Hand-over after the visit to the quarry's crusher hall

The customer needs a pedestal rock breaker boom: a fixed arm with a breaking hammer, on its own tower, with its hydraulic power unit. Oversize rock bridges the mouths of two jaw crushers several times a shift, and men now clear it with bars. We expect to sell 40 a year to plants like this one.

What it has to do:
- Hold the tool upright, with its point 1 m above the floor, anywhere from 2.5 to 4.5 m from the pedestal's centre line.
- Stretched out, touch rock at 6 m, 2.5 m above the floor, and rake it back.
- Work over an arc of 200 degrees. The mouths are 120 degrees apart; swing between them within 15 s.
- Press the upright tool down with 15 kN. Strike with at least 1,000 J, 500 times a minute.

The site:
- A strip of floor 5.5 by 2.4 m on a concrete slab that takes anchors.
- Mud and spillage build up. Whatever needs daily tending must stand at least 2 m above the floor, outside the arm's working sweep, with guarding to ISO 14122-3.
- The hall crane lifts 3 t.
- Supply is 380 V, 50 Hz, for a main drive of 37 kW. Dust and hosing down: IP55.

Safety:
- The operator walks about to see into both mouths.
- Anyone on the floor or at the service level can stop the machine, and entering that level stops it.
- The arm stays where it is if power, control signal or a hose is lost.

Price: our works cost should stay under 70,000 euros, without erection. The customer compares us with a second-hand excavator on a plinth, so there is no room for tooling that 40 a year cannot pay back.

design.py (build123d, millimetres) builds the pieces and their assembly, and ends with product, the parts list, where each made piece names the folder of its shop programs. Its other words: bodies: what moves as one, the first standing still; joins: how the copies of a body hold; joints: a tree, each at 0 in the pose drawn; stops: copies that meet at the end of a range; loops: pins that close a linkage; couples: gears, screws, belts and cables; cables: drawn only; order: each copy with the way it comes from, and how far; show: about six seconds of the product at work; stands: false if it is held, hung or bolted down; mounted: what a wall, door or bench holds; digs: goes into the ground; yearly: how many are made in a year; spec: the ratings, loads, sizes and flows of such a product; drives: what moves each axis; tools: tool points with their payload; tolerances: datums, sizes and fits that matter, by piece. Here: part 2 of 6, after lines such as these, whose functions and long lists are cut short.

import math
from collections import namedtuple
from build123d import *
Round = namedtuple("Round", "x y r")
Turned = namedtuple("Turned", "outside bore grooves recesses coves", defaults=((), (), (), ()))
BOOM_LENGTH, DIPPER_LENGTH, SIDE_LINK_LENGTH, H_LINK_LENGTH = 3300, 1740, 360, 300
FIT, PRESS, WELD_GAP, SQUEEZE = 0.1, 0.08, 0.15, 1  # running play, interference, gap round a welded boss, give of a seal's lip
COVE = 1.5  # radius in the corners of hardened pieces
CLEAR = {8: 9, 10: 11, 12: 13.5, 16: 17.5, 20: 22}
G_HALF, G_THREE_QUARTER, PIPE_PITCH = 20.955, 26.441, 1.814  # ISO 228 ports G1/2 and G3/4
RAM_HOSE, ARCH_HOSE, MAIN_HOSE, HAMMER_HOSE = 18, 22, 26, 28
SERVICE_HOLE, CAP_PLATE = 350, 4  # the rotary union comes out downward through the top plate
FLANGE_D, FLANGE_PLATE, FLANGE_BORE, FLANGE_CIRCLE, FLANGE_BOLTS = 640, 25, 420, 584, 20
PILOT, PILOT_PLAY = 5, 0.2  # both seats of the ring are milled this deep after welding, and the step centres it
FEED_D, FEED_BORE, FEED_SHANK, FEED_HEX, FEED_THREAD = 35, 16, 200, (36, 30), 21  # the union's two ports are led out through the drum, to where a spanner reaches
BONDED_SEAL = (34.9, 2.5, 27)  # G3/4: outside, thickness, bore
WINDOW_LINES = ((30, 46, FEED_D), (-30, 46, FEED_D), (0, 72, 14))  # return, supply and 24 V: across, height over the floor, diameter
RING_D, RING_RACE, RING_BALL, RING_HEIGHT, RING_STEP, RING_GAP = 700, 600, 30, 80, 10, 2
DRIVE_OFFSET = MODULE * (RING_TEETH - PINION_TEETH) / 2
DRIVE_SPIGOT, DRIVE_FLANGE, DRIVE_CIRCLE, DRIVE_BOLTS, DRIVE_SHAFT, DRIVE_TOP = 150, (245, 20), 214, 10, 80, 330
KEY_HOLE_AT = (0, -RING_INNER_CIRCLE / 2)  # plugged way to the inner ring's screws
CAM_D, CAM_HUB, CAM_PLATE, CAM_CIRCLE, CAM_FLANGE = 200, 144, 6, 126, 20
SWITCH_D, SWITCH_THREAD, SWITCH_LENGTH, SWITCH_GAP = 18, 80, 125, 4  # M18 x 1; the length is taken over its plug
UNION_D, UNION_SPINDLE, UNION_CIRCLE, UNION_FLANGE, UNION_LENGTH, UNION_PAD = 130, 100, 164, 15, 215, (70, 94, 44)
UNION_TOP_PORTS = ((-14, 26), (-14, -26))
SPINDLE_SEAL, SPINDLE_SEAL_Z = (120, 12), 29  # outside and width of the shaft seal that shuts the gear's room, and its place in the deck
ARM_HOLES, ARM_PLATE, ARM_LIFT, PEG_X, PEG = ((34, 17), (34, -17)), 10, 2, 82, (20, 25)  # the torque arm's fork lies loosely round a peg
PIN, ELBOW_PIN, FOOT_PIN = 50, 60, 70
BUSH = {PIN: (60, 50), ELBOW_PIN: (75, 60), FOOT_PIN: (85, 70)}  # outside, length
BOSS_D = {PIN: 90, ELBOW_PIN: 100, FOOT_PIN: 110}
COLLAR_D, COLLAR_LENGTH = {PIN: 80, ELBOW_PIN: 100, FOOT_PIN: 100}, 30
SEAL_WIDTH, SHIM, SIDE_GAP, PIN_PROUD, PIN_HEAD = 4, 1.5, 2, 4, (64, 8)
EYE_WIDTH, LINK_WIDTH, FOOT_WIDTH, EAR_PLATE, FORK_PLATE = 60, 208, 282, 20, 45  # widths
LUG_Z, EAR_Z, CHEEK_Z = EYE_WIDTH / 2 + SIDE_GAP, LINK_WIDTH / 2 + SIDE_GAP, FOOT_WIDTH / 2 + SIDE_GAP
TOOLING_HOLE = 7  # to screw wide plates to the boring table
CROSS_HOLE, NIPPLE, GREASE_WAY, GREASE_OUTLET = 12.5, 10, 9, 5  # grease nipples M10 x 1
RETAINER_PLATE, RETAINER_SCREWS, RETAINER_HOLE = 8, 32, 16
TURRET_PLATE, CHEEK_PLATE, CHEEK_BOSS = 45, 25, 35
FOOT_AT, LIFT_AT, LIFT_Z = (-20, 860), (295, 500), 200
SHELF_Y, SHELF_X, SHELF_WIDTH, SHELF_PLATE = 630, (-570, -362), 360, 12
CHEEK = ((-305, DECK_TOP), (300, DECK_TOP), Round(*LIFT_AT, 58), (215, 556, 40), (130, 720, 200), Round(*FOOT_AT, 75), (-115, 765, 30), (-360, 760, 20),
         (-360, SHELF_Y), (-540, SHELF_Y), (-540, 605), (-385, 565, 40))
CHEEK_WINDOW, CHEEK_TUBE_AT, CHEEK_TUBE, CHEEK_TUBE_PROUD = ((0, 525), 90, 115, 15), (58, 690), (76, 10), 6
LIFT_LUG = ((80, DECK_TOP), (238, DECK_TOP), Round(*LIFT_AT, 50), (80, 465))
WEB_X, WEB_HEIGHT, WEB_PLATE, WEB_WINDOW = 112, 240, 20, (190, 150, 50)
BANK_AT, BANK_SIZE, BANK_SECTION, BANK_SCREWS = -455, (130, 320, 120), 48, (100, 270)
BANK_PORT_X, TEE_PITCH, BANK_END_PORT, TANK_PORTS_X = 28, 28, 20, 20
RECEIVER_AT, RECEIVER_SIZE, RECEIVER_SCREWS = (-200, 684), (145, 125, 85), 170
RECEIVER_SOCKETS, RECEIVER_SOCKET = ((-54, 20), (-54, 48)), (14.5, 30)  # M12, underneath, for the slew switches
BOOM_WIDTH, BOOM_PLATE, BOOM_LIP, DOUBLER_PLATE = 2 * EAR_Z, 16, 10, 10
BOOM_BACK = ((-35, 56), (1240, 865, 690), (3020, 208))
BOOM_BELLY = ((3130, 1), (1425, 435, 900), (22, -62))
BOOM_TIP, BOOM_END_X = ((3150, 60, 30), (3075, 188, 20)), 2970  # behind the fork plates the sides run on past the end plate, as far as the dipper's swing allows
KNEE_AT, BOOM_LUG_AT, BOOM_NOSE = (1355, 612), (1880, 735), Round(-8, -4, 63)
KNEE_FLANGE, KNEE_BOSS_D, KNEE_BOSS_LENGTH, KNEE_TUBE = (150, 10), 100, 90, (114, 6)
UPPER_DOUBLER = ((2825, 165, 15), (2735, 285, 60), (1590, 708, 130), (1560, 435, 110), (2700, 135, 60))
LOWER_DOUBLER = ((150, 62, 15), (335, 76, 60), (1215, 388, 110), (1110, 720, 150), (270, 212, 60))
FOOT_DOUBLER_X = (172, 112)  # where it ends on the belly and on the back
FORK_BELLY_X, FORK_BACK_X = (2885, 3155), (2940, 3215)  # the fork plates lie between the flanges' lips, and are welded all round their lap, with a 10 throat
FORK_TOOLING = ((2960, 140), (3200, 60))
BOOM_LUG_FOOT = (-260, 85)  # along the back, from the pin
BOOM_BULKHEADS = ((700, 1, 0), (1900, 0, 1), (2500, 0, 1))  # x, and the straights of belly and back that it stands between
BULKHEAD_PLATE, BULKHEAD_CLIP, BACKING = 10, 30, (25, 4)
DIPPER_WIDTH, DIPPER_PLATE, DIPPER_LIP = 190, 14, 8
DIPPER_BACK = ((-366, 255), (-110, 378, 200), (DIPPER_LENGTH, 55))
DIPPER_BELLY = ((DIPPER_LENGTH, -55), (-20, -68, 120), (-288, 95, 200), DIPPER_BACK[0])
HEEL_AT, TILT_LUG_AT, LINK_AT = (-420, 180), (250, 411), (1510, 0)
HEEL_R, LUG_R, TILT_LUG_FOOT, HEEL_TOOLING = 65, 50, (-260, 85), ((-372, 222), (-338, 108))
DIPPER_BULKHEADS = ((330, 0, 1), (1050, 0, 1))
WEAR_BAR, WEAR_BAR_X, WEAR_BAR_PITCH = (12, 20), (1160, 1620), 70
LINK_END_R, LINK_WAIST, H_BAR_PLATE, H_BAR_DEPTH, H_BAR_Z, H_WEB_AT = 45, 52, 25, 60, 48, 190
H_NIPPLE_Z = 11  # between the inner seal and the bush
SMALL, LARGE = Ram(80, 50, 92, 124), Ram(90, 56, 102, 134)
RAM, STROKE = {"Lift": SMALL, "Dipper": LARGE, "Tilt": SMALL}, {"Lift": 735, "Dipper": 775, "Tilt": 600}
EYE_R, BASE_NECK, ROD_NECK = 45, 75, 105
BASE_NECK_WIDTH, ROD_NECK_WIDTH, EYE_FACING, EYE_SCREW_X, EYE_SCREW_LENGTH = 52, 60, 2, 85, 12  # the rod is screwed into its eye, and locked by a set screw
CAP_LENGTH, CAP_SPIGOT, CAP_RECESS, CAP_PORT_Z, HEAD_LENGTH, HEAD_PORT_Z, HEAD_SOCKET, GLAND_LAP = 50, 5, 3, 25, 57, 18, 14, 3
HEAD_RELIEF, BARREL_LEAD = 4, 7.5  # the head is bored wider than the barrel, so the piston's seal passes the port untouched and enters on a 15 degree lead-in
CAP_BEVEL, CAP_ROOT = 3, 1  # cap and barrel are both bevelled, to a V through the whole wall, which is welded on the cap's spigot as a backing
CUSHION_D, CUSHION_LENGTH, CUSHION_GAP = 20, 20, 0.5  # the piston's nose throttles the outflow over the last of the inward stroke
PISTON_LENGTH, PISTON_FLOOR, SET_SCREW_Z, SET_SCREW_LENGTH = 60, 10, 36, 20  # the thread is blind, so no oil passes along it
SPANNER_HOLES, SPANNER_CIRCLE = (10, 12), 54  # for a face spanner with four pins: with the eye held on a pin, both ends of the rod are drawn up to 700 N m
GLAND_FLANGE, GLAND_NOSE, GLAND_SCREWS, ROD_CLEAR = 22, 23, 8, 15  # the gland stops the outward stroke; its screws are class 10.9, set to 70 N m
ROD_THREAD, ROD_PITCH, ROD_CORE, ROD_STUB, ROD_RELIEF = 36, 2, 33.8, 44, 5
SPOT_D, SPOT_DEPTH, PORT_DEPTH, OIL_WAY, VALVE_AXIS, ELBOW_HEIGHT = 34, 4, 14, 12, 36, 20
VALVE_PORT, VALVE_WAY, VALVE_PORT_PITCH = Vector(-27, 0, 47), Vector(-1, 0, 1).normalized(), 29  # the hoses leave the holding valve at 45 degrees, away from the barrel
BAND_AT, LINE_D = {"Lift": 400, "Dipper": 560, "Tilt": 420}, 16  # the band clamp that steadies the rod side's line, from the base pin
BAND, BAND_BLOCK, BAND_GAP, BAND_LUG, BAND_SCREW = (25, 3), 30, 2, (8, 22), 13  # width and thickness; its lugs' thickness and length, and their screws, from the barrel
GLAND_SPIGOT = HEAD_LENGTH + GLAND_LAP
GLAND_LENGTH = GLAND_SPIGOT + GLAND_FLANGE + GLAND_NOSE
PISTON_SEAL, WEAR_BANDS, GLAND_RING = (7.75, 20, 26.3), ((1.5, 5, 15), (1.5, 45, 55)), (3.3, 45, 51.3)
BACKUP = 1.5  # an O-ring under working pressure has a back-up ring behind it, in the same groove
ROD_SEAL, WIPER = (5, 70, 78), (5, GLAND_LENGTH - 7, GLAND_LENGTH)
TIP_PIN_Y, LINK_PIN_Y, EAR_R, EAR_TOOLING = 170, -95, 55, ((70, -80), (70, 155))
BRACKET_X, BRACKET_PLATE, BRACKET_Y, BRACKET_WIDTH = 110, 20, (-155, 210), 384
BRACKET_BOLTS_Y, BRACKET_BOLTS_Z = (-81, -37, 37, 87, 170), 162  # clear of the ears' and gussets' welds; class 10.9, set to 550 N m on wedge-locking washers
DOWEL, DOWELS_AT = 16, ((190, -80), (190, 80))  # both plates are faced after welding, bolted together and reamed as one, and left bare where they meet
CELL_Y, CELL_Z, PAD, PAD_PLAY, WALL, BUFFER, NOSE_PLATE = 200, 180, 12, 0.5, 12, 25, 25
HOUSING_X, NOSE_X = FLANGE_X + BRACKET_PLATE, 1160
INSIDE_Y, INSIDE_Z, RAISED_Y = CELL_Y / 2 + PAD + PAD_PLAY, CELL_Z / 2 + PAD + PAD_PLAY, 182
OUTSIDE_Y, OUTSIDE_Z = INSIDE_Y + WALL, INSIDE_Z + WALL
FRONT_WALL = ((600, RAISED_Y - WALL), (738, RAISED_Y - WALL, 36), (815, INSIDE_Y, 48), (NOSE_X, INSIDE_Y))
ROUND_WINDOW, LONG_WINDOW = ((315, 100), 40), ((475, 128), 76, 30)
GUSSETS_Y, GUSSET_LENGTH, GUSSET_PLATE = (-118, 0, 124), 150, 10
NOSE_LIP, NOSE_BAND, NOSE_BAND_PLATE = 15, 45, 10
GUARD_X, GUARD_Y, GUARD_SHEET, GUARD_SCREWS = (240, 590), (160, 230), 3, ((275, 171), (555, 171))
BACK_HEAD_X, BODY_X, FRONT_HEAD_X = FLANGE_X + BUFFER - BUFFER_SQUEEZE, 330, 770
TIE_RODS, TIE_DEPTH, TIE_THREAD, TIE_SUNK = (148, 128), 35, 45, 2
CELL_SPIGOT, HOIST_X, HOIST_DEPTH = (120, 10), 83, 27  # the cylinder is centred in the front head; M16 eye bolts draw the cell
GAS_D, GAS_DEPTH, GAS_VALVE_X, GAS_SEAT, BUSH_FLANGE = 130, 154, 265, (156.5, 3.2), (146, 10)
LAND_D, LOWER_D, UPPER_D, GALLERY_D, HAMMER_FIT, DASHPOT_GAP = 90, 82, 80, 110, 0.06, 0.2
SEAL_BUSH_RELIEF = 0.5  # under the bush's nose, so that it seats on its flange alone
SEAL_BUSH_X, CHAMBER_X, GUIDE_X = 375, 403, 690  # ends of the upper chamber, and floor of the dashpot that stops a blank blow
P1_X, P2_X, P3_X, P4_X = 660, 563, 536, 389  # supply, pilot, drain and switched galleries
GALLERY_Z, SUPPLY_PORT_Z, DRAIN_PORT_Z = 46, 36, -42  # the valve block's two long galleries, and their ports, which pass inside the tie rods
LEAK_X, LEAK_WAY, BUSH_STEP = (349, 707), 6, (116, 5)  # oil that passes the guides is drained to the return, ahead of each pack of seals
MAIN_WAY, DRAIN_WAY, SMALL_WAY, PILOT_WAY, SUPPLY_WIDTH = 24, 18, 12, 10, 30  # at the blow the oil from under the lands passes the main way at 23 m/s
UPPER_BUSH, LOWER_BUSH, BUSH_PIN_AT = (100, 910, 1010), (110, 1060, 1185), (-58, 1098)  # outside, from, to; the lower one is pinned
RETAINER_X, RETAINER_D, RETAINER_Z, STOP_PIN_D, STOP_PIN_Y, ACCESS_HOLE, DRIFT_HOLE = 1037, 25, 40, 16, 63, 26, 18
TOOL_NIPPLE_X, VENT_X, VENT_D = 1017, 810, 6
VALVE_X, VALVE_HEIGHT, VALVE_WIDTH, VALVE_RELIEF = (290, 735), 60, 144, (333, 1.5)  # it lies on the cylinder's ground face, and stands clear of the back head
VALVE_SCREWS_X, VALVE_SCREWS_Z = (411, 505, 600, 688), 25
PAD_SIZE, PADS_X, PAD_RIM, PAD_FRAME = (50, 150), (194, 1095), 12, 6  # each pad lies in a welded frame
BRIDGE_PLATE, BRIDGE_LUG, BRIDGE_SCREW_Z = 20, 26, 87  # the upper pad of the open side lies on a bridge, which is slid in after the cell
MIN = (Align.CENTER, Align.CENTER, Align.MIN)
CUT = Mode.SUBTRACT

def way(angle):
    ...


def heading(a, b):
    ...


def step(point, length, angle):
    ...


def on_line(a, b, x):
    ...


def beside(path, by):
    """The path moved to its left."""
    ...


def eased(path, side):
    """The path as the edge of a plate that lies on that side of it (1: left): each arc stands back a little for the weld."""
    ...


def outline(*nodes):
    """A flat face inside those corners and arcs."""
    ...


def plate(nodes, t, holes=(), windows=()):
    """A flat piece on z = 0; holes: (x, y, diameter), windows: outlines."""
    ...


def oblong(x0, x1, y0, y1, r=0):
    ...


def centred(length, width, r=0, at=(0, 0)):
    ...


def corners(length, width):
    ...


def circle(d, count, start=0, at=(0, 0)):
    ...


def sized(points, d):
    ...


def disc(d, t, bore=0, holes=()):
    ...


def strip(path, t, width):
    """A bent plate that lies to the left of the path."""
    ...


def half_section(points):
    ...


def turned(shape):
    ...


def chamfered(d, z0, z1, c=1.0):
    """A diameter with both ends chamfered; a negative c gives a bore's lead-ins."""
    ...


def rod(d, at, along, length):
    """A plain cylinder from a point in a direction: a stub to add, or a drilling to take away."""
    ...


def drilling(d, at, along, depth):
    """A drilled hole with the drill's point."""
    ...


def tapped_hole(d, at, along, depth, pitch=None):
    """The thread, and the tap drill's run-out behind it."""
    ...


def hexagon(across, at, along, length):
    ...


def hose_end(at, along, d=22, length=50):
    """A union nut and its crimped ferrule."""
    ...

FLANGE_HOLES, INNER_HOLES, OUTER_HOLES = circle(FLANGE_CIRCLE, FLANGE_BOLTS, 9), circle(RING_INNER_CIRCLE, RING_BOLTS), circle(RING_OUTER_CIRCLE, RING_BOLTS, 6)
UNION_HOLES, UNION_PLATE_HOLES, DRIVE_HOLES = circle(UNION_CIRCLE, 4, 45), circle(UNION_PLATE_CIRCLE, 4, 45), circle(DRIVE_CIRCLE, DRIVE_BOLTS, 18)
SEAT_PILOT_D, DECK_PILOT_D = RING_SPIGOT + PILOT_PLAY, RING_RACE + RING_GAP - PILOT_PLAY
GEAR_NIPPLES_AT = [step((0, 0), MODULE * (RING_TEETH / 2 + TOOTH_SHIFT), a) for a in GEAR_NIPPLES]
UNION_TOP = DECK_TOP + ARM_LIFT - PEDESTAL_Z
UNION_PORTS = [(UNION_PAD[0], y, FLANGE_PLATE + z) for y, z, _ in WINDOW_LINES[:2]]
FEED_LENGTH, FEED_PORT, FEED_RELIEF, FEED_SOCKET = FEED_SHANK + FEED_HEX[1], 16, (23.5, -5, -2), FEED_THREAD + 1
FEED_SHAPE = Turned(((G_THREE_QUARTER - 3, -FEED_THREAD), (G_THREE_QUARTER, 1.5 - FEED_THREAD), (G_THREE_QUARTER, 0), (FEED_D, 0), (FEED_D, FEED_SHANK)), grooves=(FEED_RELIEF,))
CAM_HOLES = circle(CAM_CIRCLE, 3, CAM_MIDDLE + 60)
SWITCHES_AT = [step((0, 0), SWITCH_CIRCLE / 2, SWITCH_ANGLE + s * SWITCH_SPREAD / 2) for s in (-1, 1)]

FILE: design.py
def make_union_housing():
    neck = UNION_LENGTH - CAM_FLANGE
    with BuildPart() as housing:
        add(turned(Turned(((UNION_CIRCLE + 30, 0), (UNION_CIRCLE + 30, UNION_FLANGE), (UNION_D, UNION_FLANGE), (UNION_D, neck), (CAM_HUB, neck), (CAM_HUB, UNION_LENGTH)),
                          ((0, 0), (0, 15), (100, 15), (100, 25), (90.1, 25), (90.1, UNION_LENGTH)))))
        with Locations((UNION_PAD[0], 0, UNION_PORTS[0][2])):
            Box(24, *UNION_PAD[1:], align=(Align.MAX, Align.CENTER, Align.CENTER))
        add([rod(G_THREE_QUARTER, at, (-1, 0, 0), FEED_SOCKET) for at in UNION_PORTS], mode=CUT)  # ports G3/4, faced for a bonded seal
        add([rod(8, (*p, neck), (0, 0, 1), CAM_FLANGE) for p in CAM_HOLES], mode=CUT)
        add(rod(20, (55, WINDOW_LINES[2][0], FLANGE_PLATE + WINDOW_LINES[2][1]), (1, 0, 0), 35))  # slip ring plug
        add([rod(CLEAR[12], (*p, 0), (0, 0, 1), UNION_FLANGE) for p in UNION_HOLES], mode=CUT)
    return housing.part


def make_feed_nipple():
    """G3/4 at both ends. Its shoulder is drawn up with 180 N m on a bonded seal, which a collar behind the thread centres."""
    with BuildPart() as nipple:
        add([turned(FEED_SHAPE), hexagon(FEED_HEX[0], (0, 0, FEED_SHANK), (0, 0, 1), FEED_HEX[1])])
        add([rod(FEED_BORE, (0, 0, -FEED_THREAD), (0, 0, 1), FEED_THREAD + FEED_LENGTH), *tapped_hole(G_THREE_QUARTER, (0, 0, FEED_LENGTH), (0, 0, -1), FEED_PORT, PIPE_PITCH)], mode=CUT)
    return nipple.part


def make_bonded_seal():
    return disc(*BONDED_SEAL)  # its rubber lip is drawn as it sits


def make_spindle_seal():
    """Its lip, on top, keeps dust and water out."""
    seat, width = SPINDLE_SEAL
    return turned(Turned(((seat, 0), (seat, width)), ((UNION_SPINDLE + 6, 0), (UNION_SPINDLE - 2 * SQUEEZE, width - 4), (UNION_SPINDLE - 2 * SQUEEZE, width - 2), (UNION_SPINDLE + 2, width))))


def make_union_spindle():
    with BuildPart() as spindle:
        add(turned(Turned(((99.6, 15.1), (99.6, 24.9), (90, 24.9), (90, UNION_LENGTH + 1), (UNION_SPINDLE, UNION_LENGTH + 1), (UNION_SPINDLE, UNION_TOP)))))
        for p in UNION_TOP_PORTS:
            add(hose_end((*p, UNION_TOP), (0, 0, 1), MAIN_HOSE))
        add(rod(18, (10, 0, UNION_TOP), (0, 0, 1), 30))  # slip ring plug
        add([rod(10, (*p, UNION_TOP), (0, 0, -1), 20) for p in ARM_HOLES], mode=CUT)
    return spindle.part


def make_torque_arm():
    root, floor, tip, jaw = ARM_HOLES[0][0] - 14, PEG_X - 15, PEG_X + 15, PEG[0] / 2 + 0.3
    nodes = ((root, -32, 8), (tip, -32, 8), (tip, -jaw, 2), (floor, -jaw, 6), (floor, jaw, 6), (tip, jaw, 2), (tip, 32, 8), (root, 32, 8))
    return plate(nodes, ARM_PLATE, sized(ARM_HOLES, CLEAR[10]))


def make_torque_peg():
    return disc(*PEG)


# ================================================================ turret
RING_TAPS, DRIVE_TAPS = [(16, (*p, PILOT), (0, 0, 1), 24) for p in OUTER_HOLES], [(12, (x - DRIVE_OFFSET, y, TURRET_PLATE), (0, 0, -1), 20) for x, y in DRIVE_HOLES]
RECEIVER_HOLES = [(RECEIVER_AT[0] + s * RECEIVER_SCREWS / 2, RECEIVER_AT[1]) for s in (-1, 1)]
BANK_HOLES = corners(*BANK_SCREWS)


def turret_deck_blank():
    return disc(RING_D, TURRET_PLATE, UNION_SPINDLE + 6, [(-DRIVE_OFFSET, 0, DRIVE_SPIGOT), (*KEY_HOLE_AT, 27), *sized(GEAR_NIPPLES_AT, GREASE_WAY), *sized(SWITCHES_AT, SWITCH_D)])


def make_turret_deck():
    """The ring's pilot, the drive's bore and the seal's seat are cut in one set-up, which fixes the mesh."""
    with BuildPart() as deck:
        add(turret_deck_blank())
        add(disc(RING_D + 2, PILOT, DECK_PILOT_D), mode=CUT)
        add(disc(SPINDLE_SEAL[0], SPINDLE_SEAL_Z + SPINDLE_SEAL[1]), mode=CUT)
        add([rod(NIPPLE, (*p, TURRET_PLATE), (0, 0, -1), 10) for p in GEAR_NIPPLES_AT], mode=CUT)
        add([solid for hole in RING_TAPS + DRIVE_TAPS for solid in tapped_hole(*hole)], mode=CUT)
    return deck.part


def make_cheek():
    at, width, height, r = CHEEK_WINDOW
    holes = [(*FOOT_AT, BOSS_D[FOOT_PIN] + 2 * WELD_GAP), (*LIFT_AT, COLLAR_D[PIN] + 2 * WELD_GAP), (*CHEEK_TUBE_AT, CHEEK_TUBE[0] + 2 * WELD_GAP), *sized(RECEIVER_HOLES, 8)]
    return plate(CHEEK, CHEEK_PLATE, holes, [centred(width, height, r, at)])


CHEEK_BOSS_SHAPE = Turned(chamfered(BOSS_D[FOOT_PIN], 0, CHEEK_BOSS), chamfered(FOOT_PIN, 0, CHEEK_BOSS, -1))
LIFT_BOSS_SHAPE = Turned(chamfered(COLLAR_D[PIN], 0, CHEEK_PLATE + COLLAR_LENGTH), chamfered(PIN, 0, CHEEK_PLATE + COLLAR_LENGTH, -1))


def cross_drilled(shape, *places):
    """A turned piece with holes along x for cross bolts."""
    with BuildPart() as part:
        add(turned(shape))
        add([rod(CROSS_HOLE, (-100, 0, z), (1, 0, 0), 200) for z in places], mode=CUT)
    return part.part


def make_cheek_boss():
    return turned(CHEEK_BOSS_SHAPE)


def make_lift_boss():
    return cross_drilled(LIFT_BOSS_SHAPE, COLLAR_LENGTH / 2)


CHEEK_TUBE_LENGTH = 2 * (CHEEK_Z + CHEEK_PLATE + CHEEK_TUBE_PROUD)


def make_cheek_tube():
    return disc(CHEEK_TUBE[0], CHEEK_TUBE_LENGTH, CHEEK_TUBE[0] - 2 * CHEEK_TUBE[1])


def make_tube_cap():
    return disc(CHEEK_TUBE[0] - 6, CAP_PLATE)


def make_lift_lug():
    return plate(LIFT_LUG, EAR_PLATE, [(*LIFT_AT, PIN)])


def make_turret_web():
    return plate(oblong(-CHEEK_Z, CHEEK_Z, 0, WEB_HEIGHT), WEB_PLATE, windows=[centred(*WEB_WINDOW, (0, WEB_HEIGHT / 2 - 5))])


def make_valve_shelf():
    return plate(oblong(*SHELF_X, -SHELF_WIDTH / 2, SHELF_WIDTH / 2, 10), SHELF_PLATE, [(BANK_AT + x, y, 10) for x, y in BANK_HOLES])


BANK_PORTS = {(k, s): (s * BANK_PORT_X, (k - 2) * BANK_SECTION, BANK_SIZE[2]) for k in range(5) for s in (-1, 1)}
BANK_ENDS = {name: (x, s * (BANK_SIZE[1] / 2 - BANK_END_PORT), BANK_SIZE[2] - 20) for name, x, s in (("supply", 0, 1), ("tank", TANK_PORTS_X, -1), ("hammer return", -TANK_PORTS_X, -1))}


def make_valve_bank():
    """Five proportional sections between an inlet and an end plate; the coils point to the rear. The first has a tee on each port, for the two lift cylinders.
    The second feeds the hammer from one port; the hammer's return goes past the spools, into the end plate."""
    length, width, height = BANK_SIZE
    with BuildPart() as bank:
        Box(length, width, 14, align=MIN)
        Box(length - 56, width, height - 20, align=MIN)
        with GridLocations(0, BANK_SECTION, 1, 5):
            Box(length, BANK_SECTION - 6, height, align=MIN)
        for k in range(5):
            for z in (42, 92):
                add([rod(38, (-length / 2, (k - 2) * BANK_SECTION, z), (-1, 0, 0), 58), rod(16, (-length / 2, (k - 2) * BANK_SECTION, z), (-1, 0, 0), 70)])
        for (section, side), (x, y, z) in BANK_PORTS.items():
            for shift in (0,) if section else (-TEE_PITCH / 2, TEE_PITCH / 2):
                add(hexagon(27, (x, y, z), (0, 0, 1), 8) if (section, side) == (1, 1) else hose_end((x + shift, y, z), (0, 0, 1), {0: RAM_HOSE, 1: HAMMER_HOSE, 4: RAM_HOSE}.get(section, ARCH_HOSE)))
        for at in BANK_ENDS.values():
            add(hose_end(at, (0, 0, 1), HAMMER_HOSE, 55))
        add(rod(18, (0, width / 2, 50), (0, 1, 0), 22))  # coil plug
        add([rod(CLEAR[10], (x, y, 0), (0, 0, 1), 14) for x, y in BANK_HOLES], mode=CUT)
    return bank.part


def make_receiver():
    length, height, depth = RECEIVER_SIZE
    with BuildPart() as box:
        Box(length, height, depth, align=MIN)
        fillet(box.edges().filter_by(Axis.Z) + box.edges().group_by(Axis.Z)[-1], 10)
        Box(RECEIVER_SCREWS + 22, 40, 6, align=MIN)
        with Locations((0, 0, depth)):
            Box(70, 55, 3, mode=CUT)
        add([rod(RECEIVER_SOCKET[0], (x, -height / 2, z), (0, -1, 0), RECEIVER_SOCKET[1]) for x, z in RECEIVER_SOCKETS])
        add([rod(CLEAR[8], (s * RECEIVER_SCREWS / 2, 0, 0), (0, 0, 1), 6) for s in (-1, 1)], mode=CUT)
    return box.part


def make_receiver_plug():
    """A 24-pole industrial hood with its two glands."""
    with BuildPart() as plug:
        extrude(outline((-32, -62), (32, -62), (42, -35), (42, 0), (-42, 0), (-42, -35)), 21, both=True)
        for x in (-16, 16):
            add([hexagon(24, (x, -62, 0), (0, -1, 0), 22), rod(20, (x, -62, 0), (0, -1, 0), 50)])
    return plug.part


# ================================================================ pins, bushes and bosses
def boss_shape(pin, length):
    """One bore, cut right through after welding, takes a bush and a seal at each end; the room between them holds grease."""
    return Turned(chamfered(BOSS_D[pin], 0, length), chamfered(BUSH[pin][0], 0, length, -1))


def bush_shape(pin):
    d, length = BUSH[pin]
    return Turned(((d - 1, 0), (d + PRESS, 2), (d + PRESS, length - 0.5), (d - 1, length)), chamfered(pin, 0, length, -1), recesses=((pin + 2, length / 2 - 5, length / 2 + 5),))


def collar_shape(pin):
    return Turned(chamfered(COLLAR_D[pin], 0, COLLAR_LENGTH), chamfered(pin + 1, 0, COLLAR_LENGTH, -1))


def pin_shape(d, length, headed=False):
    neck = length - PIN_HEAD[1]
    end = ((d - FIT, neck), (PIN_HEAD[0], neck), (PIN_HEAD[0], length - 1), (PIN_HEAD[0] - 2, length)) if headed else ((d - FIT, length - 3), (d - 4, length))
    return Turned(((d - 4, 0), (d - FIT, 3), *end), coves=((d - 4, neck - 2 * COVE, neck),) if headed else ())


KNEE_PIN_LENGTH = 2 * (LIFT_Z + LUG_Z)
KNEE_BOLT_Z = LIFT_Z - LUG_Z - 26
PIN_HOLE_Z = PIN_PROUD + COLLAR_LENGTH / 2
# Pins: diameter, half the width over the ears, grease outlet from the middle. The link pins have heads, which keep the far side link on.
PINS = {"Foot pin": (FOOT_PIN, CHEEK_Z + CHEEK_BOSS, 62), "Elbow pin": (ELBOW_PIN, EAR_Z + FORK_PLATE, 35), "Link pin": (PIN, EAR_Z + EAR_PLATE, 14), "Cylinder pin": (PIN, LUG_Z + EAR_PLATE, 0),
        "Knuckle pin": (PIN, EAR_Z + EAR_PLATE, None)}
HEADED = ("Link pin", "Knuckle pin")


def pin_length(name):
    return PIN_PROUD + COLLAR_LENGTH + 2 * PINS[name][1] + (PIN_HEAD[1] + 0.5 if name in HEADED else PIN_PROUD)


def outlet_depth(name):
    """From the nipple's end."""
    return pin_length(name) - PIN_PROUD - COLLAR_LENGTH - sum(PINS[name][1:])


def grease_ways(end, inward, outlet):
    return [rod(NIPPLE, (0, 0, end), (0, 0, inward), 10), rod(GREASE_WAY, (0, 0, end), (0, 0, inward), outlet + 5), rod(GREASE_OUTLET, (0, 0, end + inward * outlet), (1, 0, 0), FOOT_PIN)]


def pivot_pin(name):
    with BuildPart() as pin:
        add(cross_drilled(pin_shape(PINS[name][0], pin_length(name), name in HEADED), PIN_HOLE_Z))
        add(grease_ways(pin_length(name), -1, outlet_depth(name)), mode=CUT)
    return pin.part


def make_foot_pin():
    return pivot_pin("Foot pin")


def make_elbow_pin():
    return pivot_pin("Elbow pin")


def make_link_pin():
    return pivot_pin("Link pin")


def make_knuckle_pin():
    """Solid, since the tilt rod bends it at mid-span; its three bushes have nipples of their own."""
    return cross_drilled(pin_shape(PIN, pin_length("Knuckle pin"), True), PIN_HOLE_Z)


def make_cylinder_pin():
    return pivot_pin("Cylinder pin")


def make_knee_pin():
    with BuildPart() as pin:
        add(cross_drilled(pin_shape(PIN, KNEE_PIN_LENGTH), KNEE_PIN_LENGTH / 2 - KNEE_BOLT_Z, KNEE_PIN_LENGTH / 2 + KNEE_BOLT_Z))
        for end, inward in ((0, 1), (KNEE_PIN_LENGTH, -1)):
            add(grease_ways(end, inward, LUG_Z), mode=CUT)
            for x, y in circle(RETAINER_SCREWS, 2):
                add(tapped_hole(8, (x, y, end), (0, 0, inward), 18), mode=CUT)
    return pin.part


def make_retainer_plate():
    return disc(COLLAR_D[PIN], RETAINER_PLATE, RETAINER_HOLE, sized(circle(RETAINER_SCREWS, 2), CLEAR[8]))


def make_bush_50():
    return turned(bush_shape(PIN))


EYE_BUSH_SHAPE = bush_shape(PIN)._replace(grooves=((BUSH[PIN][0] - 2, BUSH[PIN][1] / 2 - 3, BUSH[PIN][1] / 2 + 3),))


def make_knuckle_bush():
    """A groove round it and a hole lead the grease in from the eye"""
    with BuildPart() as bush:
        add(turned(EYE_BUSH_SHAPE))
        add(rod(GREASE_OUTLET, (0, 0, BUSH[PIN][1] / 2), (1, 0, 0), BUSH[PIN][0]), mode=CUT)
    return bush.part


def make_collar_50():
    return cross_drilled(collar_shape(PIN), COLLAR_LENGTH / 2)


def make_shim_50():
    return disc(BOSS_D[PIN], SHIM, PIN + 0.5)


def make_bush_60():
    return turned(bush_shape(ELBOW_PIN))


def make_collar_60():
    return cross_drilled(collar_shape(ELBOW_PIN), COLLAR_LENGTH / 2)


def make_shim_60():
    return disc(BOSS_D[ELBOW_PIN], SHIM, ELBOW_PIN + 0.5)


def make_bush_70():
    return turned(bush_shape(FOOT_PIN))


def make_collar_70():
    return cross_drilled(collar_shape(FOOT_PIN), COLLAR_LENGTH / 2)


def make_shim_70():
    return disc(BOSS_D[FOOT_PIN], SHIM, FOOT_PIN + 0.5)


def make_dust_seal(pin):
    seat = BUSH[pin][0]
    return turned(Turned(((seat, 0), (seat, SEAL_WIDTH)), ((pin + 4, 0), (pin + 4, 0.5), (pin - 2 * SQUEEZE, 2), (pin - 2 * SQUEEZE, SEAL_WIDTH))))


def make_grease_nipple():
    with BuildPart() as nipple:
        add([rod(NIPPLE, (0, 0, 0), (0, 0, -1), 6), hexagon(11, (0, 0, 0), (0, 0, 1), 4)])
        revolve(half_section(((0, 4), (6, 4), (4.5, 9), (6.5, 11), (4, 14), (0, 14))), Axis.Z)
    return nipple.part


# ================================================================ boom
BOOM_INSIDE, DIPPER_INSIDE = BOOM_WIDTH - 2 * BOOM_PLATE, DIPPER_WIDTH - 2 * DIPPER_PLATE
BOOM_COVER, DIPPER_COVER = BOOM_WIDTH + 2 * BOOM_LIP, DIPPER_WIDTH + 2 * DIPPER_LIP
KNEE_BOSS_Z = LIFT_Z - LUG_Z - KNEE_BOSS_LENGTH
KNEE_SEAT = BOOM_WIDTH / 2 - KNEE_BOSS_Z
KNEE_BOSS_SHAPE = Turned(((KNEE_BOSS_D - 2, 0), (KNEE_BOSS_D, 1), (KNEE_BOSS_D, KNEE_SEAT), (KNEE_FLANGE[0], KNEE_SEAT), (KNEE_FLANGE[0], KNEE_SEAT + KNEE_FLANGE[1] - 2), (KNEE_BOSS_D, KNEE_SEAT + KNEE_FLANGE[1] + 6),
                          (KNEE_BOSS_D, KNEE_BOSS_LENGTH - 1), (KNEE_BOSS_D - 2, KNEE_BOSS_LENGTH)), chamfered(PIN, 0, KNEE_BOSS_LENGTH, -1))


def make_boom_side():
    back, belly = eased(BOOM_BACK, -1), eased(BOOM_BELLY, -1)
    return plate((*belly[::-1], *BOOM_TIP, *back[::-1], BOOM_NOSE), BOOM_PLATE, [(0, 0, BOSS_D[FOOT_PIN] + 2 * WELD_GAP), (*KNEE_AT, KNEE_BOSS_D + 2 * WELD_GAP)])


def make_boom_back():
    return strip(BOOM_BACK, BOOM_PLATE, BOOM_COVER)


def make_boom_belly():
    return strip(BOOM_BELLY, BOOM_PLATE, BOOM_COVER)


def backing_bar(path):
    """A bar inside the seam, from clear of the foot boss to clear of the end plate."""
    edge = beside(path, -0.6)
    edge = [step(edge[0], 160, heading(*edge[:2])), edge[1], step(edge[2], 160, heading(edge[2], edge[1]))]
    return plate((*edge, *beside(edge, -BACKING[0])[::-1]), BACKING[1])


def make_back_backing_bar():
    return backing_bar(BOOM_BACK)


def make_belly_backing_bar():
    return backing_bar((on_line(*BOOM_BELLY[:2], BOOM_BACK[-1][0]), *BOOM_BELLY[1:]))


def bulkhead_line(belly, back, x, low, high):
    """Foot, angle and height of a bulkhead that stands square on the belly and stops just short of the back."""
    foot, top, angle = on_line(*belly[low:low + 2], x), heading(*back[high:high + 2]), heading(belly[low + 1], belly[low]) + 90
    return foot, angle, math.floor((Vector(*back[high][:2]) - Vector(*foot)).dot(way(top + 90)) / way(angle).dot(way(top + 90)) - 1.2)


BULKHEADS = {"Foot bulkhead": bulkhead_line(BOOM_BELLY, BOOM_BACK, *BOOM_BULKHEADS[0]), "Knee bulkhead": bulkhead_line(BOOM_BELLY, BOOM_BACK, *BOOM_BULKHEADS[1]), "Neck bulkhead": bulkhead_line(BOOM_BELLY, BOOM_BACK, *BOOM_BULKHEADS[2]),
             "Boom end plate": bulkhead_line(BOOM_BELLY, BOOM_BACK, BOOM_END_X, 0, 1),
             "Upper dipper bulkhead": bulkhead_line(DIPPER_BELLY, DIPPER_BACK, *DIPPER_BULKHEADS[0]), "Lower dipper bulkhead": bulkhead_line(DIPPER_BELLY, DIPPER_BACK, *DIPPER_BULKHEADS[1])}


def bulkhead(name, width, clip=BULKHEAD_CLIP):
    h, w = BULKHEADS[name][2] / 2, width / 2
    half = ((w - clip, -h), (w, clip - h), (w, h - clip), (w - clip, h))
    return plate((*half, *((-x, -y) for x, y in half)), BULKHEAD_PLATE)


def make_foot_bulkhead():
    return bulkhead("Foot bulkhead", BOOM_INSIDE)


def make_knee_bulkhead():
    return bulkhead("Knee bulkhead", BOOM_INSIDE)


def make_neck_bulkhead():
    return bulkhead("Neck bulkhead", BOOM_INSIDE)


def make_boom_end_plate():
    return bulkhead("Boom end plate", BOOM_INSIDE, 5)


def make_upper_doubler():
    return plate(UPPER_DOUBLER, DOUBLER_PLATE)


def make_lower_doubler():
    return plate(LOWER_DOUBLER, DOUBLER_PLATE)


def make_foot_doubler():
    nodes = (BOOM_BELLY[-1], on_line(*BOOM_BELLY[1:], FOOT_DOUBLER_X[0]), on_line(*BOOM_BACK[:2], FOOT_DOUBLER_X[1]), BOOM_BACK[0], BOOM_NOSE)
    return plate(nodes, DOUBLER_PLATE, [(0, 0, BOSS_D[FOOT_PIN] + 2 * WELD_GAP)])


FORK_FOOT, FORK_EDGE = [on_line(*BOOM_BELLY[:2], x) for x in FORK_BELLY_X], [on_line(*BOOM_BACK[1:], x) for x in FORK_BACK_X]


def make_fork_plate():
    nodes = ((*FORK_FOOT[0], 10), (*FORK_FOOT[1], 200), Round(BOOM_LENGTH, 0, 72), (*FORK_EDGE[1], 150), (*FORK_EDGE[0], 10))
    return plate(nodes, FORK_PLATE, [(BOOM_LENGTH, 0, ELBOW_PIN), *sized(FORK_TOOLING, TOOLING_HOLE)])


def make_foot_boss():
    return turned(boss_shape(FOOT_PIN, FOOT_WIDTH))


def make_knee_boss():
    return cross_drilled(KNEE_BOSS_SHAPE, KNEE_BOLT_Z - KNEE_BOSS_Z)


def make_knee_tube():
    return disc(KNEE_TUBE[0], BOOM_INSIDE, KNEE_TUBE[0] - 2 * KNEE_TUBE[1])


def lug(back, t, at, foot):
    """A cylinder lug on the last straight of a back plate, with its pin at the origin."""
    a, b = beside(back, t)[-2:]
    height = (Vector(*at) - Vector(*a[:2])).dot(way(heading(a, b) + 90))
    return plate(((foot[0], -height), (foot[1], -height), (foot[1], 10 - height), Round(0, 0, LUG_R), (foot[0], 10 - height)), EAR_PLATE, [(0, 0, PIN)])


def make_boom_lug():
    return lug(BOOM_BACK, BOOM_PLATE, BOOM_LUG_AT, BOOM_LUG_FOOT)


# ================================================================ dipper and links
def make_dipper_side():
    back, belly = eased(DIPPER_BACK, -1), eased(DIPPER_BELLY, -1)
    holes = [(0, 0, BOSS_D[ELBOW_PIN] + 2 * WELD_GAP), *sized((LINK_AT, (DIPPER_LENGTH, 0)), BOSS_D[PIN] + 2 * WELD_GAP)]
    return plate((*belly[::-1], Round(DIPPER_LENGTH + 4, 0, 53), *back[:0:-1]), DIPPER_PLATE, holes)


def make_dipper_back():
    return strip(DIPPER_BACK, DIPPER_PLATE, DIPPER_COVER)


def make_dipper_belly():
    return strip(DIPPER_BELLY, DIPPER_PLATE, DIPPER_COVER)


def make_upper_dipper_bulkhead():
    return bulkhead("Upper dipper bulkhead", DIPPER_INSIDE, 20)


def make_lower_dipper_bulkhead():
    return bulkhead("Lower dipper bulkhead", DIPPER_INSIDE, 20)

def make_heel_plate():
    _, low, bend, top = eased(beside(DIPPER_BELLY, DIPPER_PLATE), 1)
    toe = step(bend, 130, heading(bend, low))
    return plate((toe, bend, top, Round(*HEEL_AT, HEEL_R), step(toe, 10, heading(low, bend) + 90)), EAR_PLATE, [(*HEEL_AT, PIN), *sized(HEEL_TOOLING, TOOLING_HOLE)])


def make_tilt_lug():
    return lug(DIPPER_BACK, DIPPER_PLATE, TILT_LUG_AT, TILT_LUG_FOOT)


def make_elbow_boss():
    return turned(boss_shape(ELBOW_PIN, LINK_WIDTH))


def make_link_boss():
    return turned(boss_shape(PIN, LINK_WIDTH))


def make_wear_bar():
    return plate(centred(WEAR_BAR[1], WEAR_BAR[0]), WEAR_BAR_X[1] - WEAR_BAR_X[0])


def make_side_link():
    a, b, w = 80, SIDE_LINK_LENGTH - 80, LINK_WAIST / 2
    return plate((Round(0, 0, LINK_END_R), (a, -w, 80), (b, -w, 80), Round(SIDE_LINK_LENGTH, 0, LINK_END_R), (b, w, 80), (a, w, 80)), EAR_PLATE, sized(((0, 0), (SIDE_LINK_LENGTH, 0)), PIN))


H_BOSS_LENGTH = LINK_WIDTH / 2 - LUG_Z
H_BOSS_SHAPE = Turned(chamfered(BOSS_D[PIN], 0, H_BOSS_LENGTH), chamfered(BUSH[PIN][0], 0, H_BOSS_LENGTH, -1))


def make_h_link_boss():
    with BuildPart() as boss:
        add(turned(H_BOSS_SHAPE))
        add(rod(NIPPLE, (0, 0, H_NIPPLE_Z), (1, 0, 0), BOSS_D[PIN]), mode=CUT)
    return boss.part


def make_h_link_bar():
    with BuildPart() as bar:
        with BuildSketch():
            with Locations((H_LINK_LENGTH / 2, 0)):
                Rectangle(H_LINK_LENGTH - 2 * 37, H_BAR_DEPTH)
            with Locations((0, 0), (H_LINK_LENGTH, 0)):
                Circle(BOSS_D[PIN] / 2 + WELD_GAP, mode=CUT)
        extrude(amount=H_BAR_PLATE)
    return bar.part


def make_h_link_web():
    return plate(centred(2 * H_BAR_Z, H_BAR_DEPTH - 16), EAR_PLATE)


# ================================================================ cylinders
def sunk(d, groove):
    """A seal's groove in an outside diameter."""
    return d - 2 * groove[0], *groove[1:]


def cap_shape(ram):
    top, spigot = CAP_LENGTH + CAP_SPIGOT, ram.bore - 0.4
    return Turned(((ram.barrel - 10, 0), (ram.barrel, 5), (ram.barrel, CAP_LENGTH - CAP_BEVEL), (ram.bore + 2 * CAP_ROOT, CAP_LENGTH), (spigot, CAP_LENGTH), (spigot, top - 1), (spigot - 2, top)),
                  recesses=((CUSHION_D, CAP_PORT_Z - 10, top), (ram.bore - 16, top - CAP_RECESS, top)))


def head_shape(ram):
    """z = 0 on the barrel's end, over which its socket is welded."""
    bore, socket = ram.bore + HEAD_RELIEF, ram.barrel + 2 * WELD_GAP
    return Turned(((ram.barrel + 16, -HEAD_SOCKET), (ram.head, 8 - HEAD_SOCKET), (ram.head, HEAD_LENGTH - 1), (ram.head - 2, HEAD_LENGTH)),
                  ((socket + 2, -HEAD_SOCKET), (socket, 1 - HEAD_SOCKET), (socket, 0), (bore, 0), (bore, HEAD_LENGTH - 5), (bore + 3, HEAD_LENGTH)))


def gland_shape(ram):
    stop, pilot, neck, face, seat = ram.bore - 10, ram.bore + HEAD_RELIEF, ram.rod + 24, GLAND_SPIGOT + GLAND_FLANGE, ram.rod + 2 * WIPER[0]
    outside = ((stop - 2, 0), (stop, 1), (stop, 33), (pilot - 2, 33), (pilot - FIT, 36), (pilot - FIT, GLAND_SPIGOT), (ram.head, GLAND_SPIGOT), (ram.head, face - 1), (ram.head - 2, face),
               (neck, face), (neck, GLAND_LENGTH - 3), (neck - 6, GLAND_LENGTH))
    bore = ((ram.rod + 2, 0), (ram.rod, 1), (ram.rod, WIPER[1]), (seat, WIPER[1]), (seat, GLAND_LENGTH - 0.5), (seat + 1, GLAND_LENGTH))
    return Turned(outside, bore, (sunk(pilot, GLAND_RING),), ((ram.rod + 2 * ROD_SEAL[0], *ROD_SEAL[1:]),))


def piston_shape(ram):
    nose = CUSHION_D - CUSHION_GAP
    outside = ((nose - 2, -CUSHION_LENGTH), (nose, 8 - CUSHION_LENGTH), (nose, 0), *chamfered(ram.bore - 0.8, 0, PISTON_LENGTH))
    bore = ((0, -CUSHION_LENGTH), (0, PISTON_FLOOR), (ROD_CORE, PISTON_FLOOR), (ROD_CORE, PISTON_FLOOR + 1), (ROD_THREAD, PISTON_FLOOR + 1), (ROD_THREAD, PISTON_LENGTH - 0.5), (ROD_THREAD + 1, PISTON_LENGTH))
    return Turned(outside, bore, [sunk(ram.bore, groove) for groove in (PISTON_SEAL, *WEAR_BANDS)], ((ROD_THREAD + 1, PISTON_FLOOR + 1, PISTON_LENGTH - ROD_STUB),))


def gland_holes(ram):
    return circle((ram.bore + HEAD_RELIEF + ram.head) / 2, GLAND_SCREWS, 180 / GLAND_SCREWS)


def barrel_length(name):
    return STROKE[name] + CAP_SPIGOT + PISTON_LENGTH + GLAND_LAP


def rod_length(name):
    return 2 * ROD_STUB + STROKE[name] + GLAND_LENGTH + ROD_CLEAR


def rod_shape(name):
    """Both ends are alike: piston and eye are each drawn up against a shoulder."""
    d, length = RAM[name].rod, rod_length(name)
    end = ((ROD_THREAD - 3, 0), (ROD_THREAD, 1.5), (ROD_THREAD, ROD_STUB), (d - 3, ROD_STUB), (d - FIT, ROD_STUB + 4))
    return Turned((*end, *((e, length - z) for e, z in end[::-1])), grooves=[(ROD_THREAD - 3, z, z + ROD_RELIEF) for z in (ROD_STUB - ROD_RELIEF, length - ROD_STUB)])


def eye(neck, width):
    return plate((Round(0, 0, EYE_R), (58, -width / 2, 25), (neck, -width / 2), (neck, width / 2), (58, width / 2, 25)), EYE_WIDTH, [(0, 0, BUSH[PIN][0])])


def make_base_eye():
    return eye(BASE_NECK, BASE_NECK_WIDTH)


EYE_THREAD = (ROD_THREAD, (ROD_NECK, 0, EYE_WIDTH / 2), (-1, 0, 0), ROD_STUB + 3, ROD_PITCH)
EYE_SCREW, EYE_NIPPLE = (EYE_SCREW_X, -ROD_NECK_WIDTH / 2, EYE_WIDTH / 2), (0, -EYE_R, EYE_WIDTH / 2)


def make_rod_eye():
    with BuildPart() as part:
        add(eye(ROD_NECK, ROD_NECK_WIDTH))
        add([*tapped_hole(*EYE_THREAD), rod(8, EYE_SCREW, (0, 1, 0), ROD_NECK_WIDTH / 2)], mode=CUT)
    return part.part


def make_tilt_rod_eye():
    with BuildPart() as part:
        add(make_rod_eye())
        add(rod(NIPPLE, EYE_NIPPLE, (0, 1, 0), EYE_R), mode=CUT)
    return part.part


def make_cylinder_cap(ram=SMALL):
    seat = (ram.barrel / 2 - SPOT_DEPTH, 0, CAP_PORT_Z)
    with BuildPart() as cap:
        add(turned(cap_shape(ram)))
        add([rod(SPOT_D, seat, (1, 0, 0), 10), *tapped_hole(G_HALF, seat, (-1, 0, 0), PORT_DEPTH, PIPE_PITCH)], mode=CUT)  # port G1/2
        add(rod(OIL_WAY, seat, (-1, 0, 0), seat[0]), mode=CUT)
    return cap.part


def make_cylinder_head(ram=SMALL):
    seat = (ram.head / 2 - SPOT_DEPTH, 0, HEAD_PORT_Z)
    with BuildPart() as head:
        add(turned(head_shape(ram)))
        add([rod(SPOT_D, seat, (1, 0, 0), 10), rod(G_HALF, seat, (-1, 0, 0), 22)], mode=CUT)  # port G1/2
        for p in gland_holes(ram):
            add(tapped_hole(10, (*p, HEAD_LENGTH), (0, 0, -1), 21), mode=CUT)
    return head.part


def make_gland(ram=SMALL):
    with BuildPart() as gland:
        add(turned(gland_shape(ram)))
        add([rod(CLEAR[10], (*p, GLAND_SPIGOT), (0, 0, 1), GLAND_FLANGE) for p in gland_holes(ram)], mode=CUT)
    return gland.part


def make_piston(ram=SMALL):
    with BuildPart() as piston:
        add(turned(piston_shape(ram)))
        add(rod(8, (0, 0, SET_SCREW_Z), (1, 0, 0), ram.bore), mode=CUT)
        for p in circle(SPANNER_CIRCLE, 4, 45):
            add(drilling(SPANNER_HOLES[0], (*p, 0), (0, 0, 1), SPANNER_HOLES[1]), mode=CUT)
    return piston.part


def make_dipper_cylinder_cap():
    return make_cylinder_cap(LARGE)


def make_dipper_cylinder_head():
    return make_cylinder_head(LARGE)


def make_dipper_gland():
    return make_gland(LARGE)


def make_dipper_piston():
    return make_piston(LARGE)


def barrel_shape(name):
    ram, length = RAM[name], barrel_length(name)
    return Turned(((ram.bore + 2 * CAP_ROOT, 0), (ram.barrel, CAP_BEVEL), (ram.barrel, length)), ((ram.bore, 0), (ram.bore, length - BARREL_LEAD), (ram.bore + HEAD_RELIEF, length)))


def make_lift_barrel():
    return turned(barrel_shape("Lift"))


def make_lift_rod():
    return turned(rod_shape("Lift"))


def make_dipper_barrel():
    return turned(barrel_shape("Dipper"))


def make_dipper_rod():
    return turned(rod_shape("Dipper"))


def make_tilt_barrel():
    return turned(barrel_shape("Tilt"))


def make_tilt_rod():
    return turned(rod_shape("Tilt"))


def make_rod_seal(shaft, groove):
    """Its lip is drawn free, into the shaft."""
    seat, width = shaft + 2 * groove[0], groove[2] - groove[1]
    return turned(Turned(((seat, 0), (seat, width)), ((shaft, 0), (shaft - 2 * SQUEEZE, 1), (shaft - 2 * SQUEEZE, width / 2), (shaft + 0.4, width))))


def make_piston_seal(ram):
    seat, low, high = sunk(ram.bore, PISTON_SEAL)
    return turned(Turned(chamfered(ram.bore + 2 * SQUEEZE, 0, high - low), ((seat, 0), (seat, high - low))))


def make_wear_band(ram):
    seat, low, high = sunk(ram.bore, WEAR_BANDS[0])
    with BuildPart() as band:
        add(disc(ram.bore - FIT, high - low, seat))
        with Locations((-ram.bore / 2, 0)):
            Box(10, 2, high - low, align=MIN, mode=CUT)
    return band.part


def make_o_ring(bore, cord):
    with BuildPart() as ring:
        Torus((bore + cord) / 2, cord / 2)
    return ring.part


def make_backup_ring(d, groove):
    with BuildPart() as ring:
        add(disc(d - 0.02, BACKUP, sunk(d, groove)[0]))
        with Locations((-d / 2, 0)):
            Box(10, 0.2, BACKUP, align=MIN, mode=CUT)
    return ring.part


def band_screws(ram):
    return [s * (ram.barrel / 2 + BAND_SCREW) for s in (-1, 1)]


def band_half(ram, side):
    """Half a steel band, with a lug at each end. The half on +x has the block for the line, the other the tapped holes."""
    (width, t), r = BAND, ram.barrel / 2
    with BuildPart() as half:
        with BuildSketch():
            Circle(r + t)
            Rectangle(BAND_GAP + 2 * BAND_LUG[0], 2 * (r + BAND_LUG[1]))
            Rectangle(r + VALVE_AXIS - SPOT_DEPTH + LINE_D, BAND_BLOCK, align=(Align.MIN, Align.CENTER))
            Circle(r, mode=CUT)
            with Locations((r - SPOT_DEPTH + VALVE_AXIS, 0)):
                Circle(LINE_D / 2, mode=CUT)
            with Locations((side * (BAND_GAP / 2 - ram.barrel), 0)):
                Rectangle(2 * ram.barrel, 2 * ram.barrel, mode=CUT)
        extrude(amount=width / 2, both=True)
        add([rod(CLEAR[8] if side > 0 else 8, (0, y, 0), (side, 0, 0), BAND_GAP + BAND_LUG[0]) for y in band_screws(ram)], mode=CUT)
    return half.part


def make_band_clamp(ram):
    return band_half(ram, 1)


def make_band_strap(ram):
    return band_half(ram, -1)


def make_holding_valve():
    """Dual counterbalance valve on a banjo stud; origin on the spot face, hoses toward -x, the rod side's line toward +x."""
    z, (x, _, top) = VALVE_AXIS, VALVE_PORT
    with BuildPart() as valve:
        extrude(Plane.XZ * outline((x - 11, z - 22), (67, z - 22), (67, top + 11), (x + 11, top + 11), (x - 11, top - 11)), 28, both=True)
        add([rod(G_HALF, (0, 0, 0), (0, 0, -1), PORT_DEPTH - 2), rod(SPOT_D - 4, (0, 0, 0), (0, 0, 1), z), hexagon(27, (0, 0, z), (0, 0, 1), 32), hexagon(22, (44, 0, z), (0, 0, 1), 45)])
        for s in (-1, 1):
            add(hose_end(VALVE_PORT + Vector(0, s * VALVE_PORT_PITCH / 2), VALVE_WAY, RAM_HOSE, 40))
        add(hose_end((67, 0, z), (1, 0, 0), LINE_D, 30))
        add(rod(OIL_WAY, (0, 0, -PORT_DEPTH), (0, 0, 1), z), mode=CUT)
    return valve.part


def make_port_elbow():
    """Banjo elbow G1/2; the hose leaves toward -x."""
    with BuildPart() as elbow:
        add([rod(G_HALF, (0, 0, 0), (0, 0, -1), PORT_DEPTH - 2), rod(SPOT_D - 2, (0, 0, 0), (0, 0, 1), ELBOW_HEIGHT + 14), hexagon(27, (0, 0, ELBOW_HEIGHT + 14), (0, 0, 1), 9)])
        add([rod(18, (0, 0, ELBOW_HEIGHT), (-1, 0, 0), 22), *hose_end((-20, 0, ELBOW_HEIGHT), (-1, 0, 0), LINE_D, 40)])
        add([rod(OIL_WAY, (0, 0, -PORT_DEPTH), (0, 0, 1), PORT_DEPTH + ELBOW_HEIGHT + 7), rod(10, (0, 0, ELBOW_HEIGHT), (-1, 0, 0), 60)], mode=CUT)
    return elbow.part


# ================================================================ hammer bracket and housing
BRACKET_BOLTS = [(y, s * BRACKET_BOLTS_Z) for s in (-1, 1) for y in BRACKET_BOLTS_Y]
BRACKET_OUTLINE = oblong(*BRACKET_Y, -BRACKET_WIDTH / 2, BRACKET_WIDTH / 2, 15)
BRACKET_HOLES, FLANGE_WINDOW = sized(BRACKET_BOLTS, CLEAR[20]) + sized(DOWELS_AT, DOWEL), oblong(-INSIDE_Y, RAISED_Y - WALL, -INSIDE_Z, INSIDE_Z, 6)


def make_bracket_plate():
    return plate(BRACKET_OUTLINE, BRACKET_PLATE, BRACKET_HOLES)


def make_bracket_ear():
    middle = (TIP_PIN_Y + LINK_PIN_Y) / 2
    nodes = ((BRACKET_X, BRACKET_Y[0] + 10), (BRACKET_X, BRACKET_Y[1] - 10), Round(0, TIP_PIN_Y, EAR_R), (-25, middle, 250), Round(0, LINK_PIN_Y, EAR_R))
    return plate(nodes, EAR_PLATE, sized(((0, TIP_PIN_Y), (0, LINK_PIN_Y)), PIN) + sized(EAR_TOOLING, TOOLING_HOLE))


def make_housing_flange():
    return plate(BRACKET_OUTLINE, BRACKET_PLATE, BRACKET_HOLES, [FLANGE_WINDOW])


def make_housing_side():
    edge = beside(FRONT_WALL, WALL)
    (at, length, width), (round_at, d) = LONG_WINDOW, ROUND_WINDOW
    nodes = ((HOUSING_X, BRACKET_Y[0] + 5), (HOUSING_X + 165, -OUTSIDE_Y), (NOSE_X, -OUTSIDE_Y), *edge[:0:-1], (HOUSING_X, RAISED_Y))
    holes = [(*round_at, d), (RETAINER_X, -STOP_PIN_Y, ACCESS_HOLE), (RETAINER_X, STOP_PIN_Y, ACCESS_HOLE), *sized(GUARD_SCREWS, 8)]
    return plate(nodes, WALL, holes, [centred(length, width, width / 2, at)])


def make_housing_back():
    return plate(oblong(HOUSING_X, NOSE_X, -INSIDE_Z, INSIDE_Z), WALL, [(RETAINER_X, s * RETAINER_Z, RETAINER_D + 10) for s in (-1, 1)] + [(TOOL_NIPPLE_X, 0, ACCESS_HOLE)])


def make_housing_front():
    with BuildPart() as wall:
        add(strip(FRONT_WALL, WALL, 2 * INSIDE_Z))
        add([rod(DRIFT_HOLE, (RETAINER_X, INSIDE_Y, s * RETAINER_Z), (0, 1, 0), WALL) for s in (-1, 1)], mode=CUT)  # to drive the tool's retainers out
    return wall.part


def make_gusset():
    height = BRACKET_WIDTH / 2 - OUTSIDE_Z - 12
    return plate(((10, 0), (GUSSET_LENGTH, 0), (GUSSET_LENGTH, 8), (12, height), (0, height), (0, 10)), GUSSET_PLATE)


def make_nose_plate():
    return plate(centred(2 * (OUTSIDE_Y + NOSE_LIP), 2 * (OUTSIDE_Z + NOSE_LIP), 20), NOSE_PLATE, [(0, 0, LOWER_BUSH[0] + 12)])


def make_nose_band():
    return plate(centred(NOSE_BAND, 2 * OUTSIDE_Z - 16), NOSE_BAND_PLATE)


GUARD = ((-OUTSIDE_Z, GUARD_Y[0]), (-OUTSIDE_Z, GUARD_Y[1] - GUARD_SHEET, 12), (OUTSIDE_Z, GUARD_Y[1] - GUARD_SHEET, 12), (OUTSIDE_Z, GUARD_Y[0]))


def make_hose_guard():
    with BuildPart() as guard:
        add(strip(GUARD, GUARD_SHEET, GUARD_X[1] - GUARD_X[0]))
        add([rod(CLEAR[8], (-2 * OUTSIDE_Z, y, x - sum(GUARD_X) / 2), (1, 0, 0), 4 * OUTSIDE_Z) for x, y in GUARD_SCREWS], mode=CUT)
    return guard.part


def make_top_buffer():
    return plate(oblong(0.3 - INSIDE_Y, RAISED_Y - WALL - 0.3, 0.3 - INSIDE_Z, INSIDE_Z - 0.3, 10), BUFFER)  # drawn free, 2 into the back head


def make_bottom_buffer():
    """Its corners locate it; the notches pass the pads' frames."""
    with BuildPart() as buffer:
        with BuildSketch():
            RectangleRounded(2 * INSIDE_Y - 0.6, 2 * INSIDE_Z - 0.6, 6)
            Circle(LOWER_BUSH[0] / 2 + 6, mode=CUT)
            with GridLocations(2 * INSIDE_Y, 0, 2, 1):
                Rectangle(2 * PAD_FRAME + 1, FRAME_LENGTH + 1, mode=CUT)
            with GridLocations(0, 2 * INSIDE_Z, 1, 2):
                Rectangle(FRAME_LENGTH + 1, 2 * PAD_FRAME + 1, mode=CUT)
        extrude(amount=BUFFER)
    return buffer.part


def make_wear_pad():
    return plate(centred(*PAD_SIZE, 10), PAD)


BRIDGE_WIDTH, FRAME_LENGTH, BRIDGE_HOLES = PAD_SIZE[0] + 2 * PAD_RIM, PAD_SIZE[1] + 2 * PAD_RIM, circle(2 * BRIDGE_SCREW_Z, 2, 90)


def make_pad_frame():
    return plate(centred(BRIDGE_WIDTH - 10, FRAME_LENGTH, 10), PAD_FRAME, windows=[centred(PAD_SIZE[0] + 0.6, PAD_SIZE[1] + 0.6, 10)])


def make_pad_bridge():
    return plate(centred(BRIDGE_WIDTH, 2 * INSIDE_Z - 2, 5), BRIDGE_PLATE, sized(BRIDGE_HOLES, 10))


def make_bridge_lug():
    """It takes the bridge's load; the screw only keeps the bridge in its place."""
    return plate(oblong(-BRIDGE_WIDTH / 2, BRIDGE_WIDTH / 2, INSIDE_Z - BRIDGE_LUG, INSIDE_Z), WALL, [(0, BRIDGE_SCREW_Z, CLEAR[10])])


# ================================================================ hammer power cell: z along the tool, x toward the valve side
TIE_HOLES = corners(*TIE_RODS)
VALVE_SCREWS = [(s * VALVE_SCREWS_Z, x) for x in VALVE_SCREWS_X for s in (-1, 1)]
VALVE_PORTS = ((SUPPLY_PORT_Z, P1_X, MAIN_WAY), (0, P2_X, PILOT_WAY), (DRAIN_PORT_Z, P3_X, SMALL_WAY - 1), (0, P4_X, MAIN_WAY), *((DRAIN_PORT_Z, x, LEAK_WAY) for x in LEAK_X))
SPOOL_Y, BUSH_TOP_X, SPIGOT_END_X = (CELL_Y + VALVE_HEIGHT) / 2, BODY_X - BUSH_FLANGE[1], FRONT_HEAD_X + CELL_SPIGOT[1]
# Grooves: depth, from, to. Under the lands: drain, buffer seal, U-cup, wiper. Over them: step seal, drain, gas seal.
LOWER_LEAK, BUFFER_SEAL, LOWER_SEAL, LOWER_WIPER = (9, LEAK_X[1] - 4, LEAK_X[1] + 4), (7.75, 717, 723.3), (6, 730, 739), (5, 745, 752)
STEP_SEAL, UPPER_LEAK, UPPER_SEAL, BUSH_RINGS = (7.75, 360, 366.3), (3, LEAK_X[0] - 3, LEAK_X[0] + 3), (6, 331, 340), ((3.3, 335, 339.8), (3.3, 360.5, 366.8))
BUSH_FLOOR_X = SEAL_BUSH_X + SEAL_BUSH_RELIEF
BODY_BORE = ((BUSH_STEP[0] + 2, BODY_X), (BUSH_STEP[0], BODY_X + 3), (BUSH_STEP[0], LEAK_X[0] + BUSH_STEP[1]), (GALLERY_D + 2, LEAK_X[0] + BUSH_STEP[1]), (GALLERY_D, LEAK_X[0] + BUSH_STEP[1] + 3),
             (GALLERY_D, BUSH_FLOOR_X), (GALLERY_D - 4, BUSH_FLOOR_X), (GALLERY_D - 4, CHAMBER_X), (LAND_D + 2, CHAMBER_X), (LAND_D, CHAMBER_X + 3), (LAND_D, P1_X),
             (LOWER_D, P1_X), (LOWER_D, SPIGOT_END_X - 1), (LOWER_D + 2, SPIGOT_END_X))
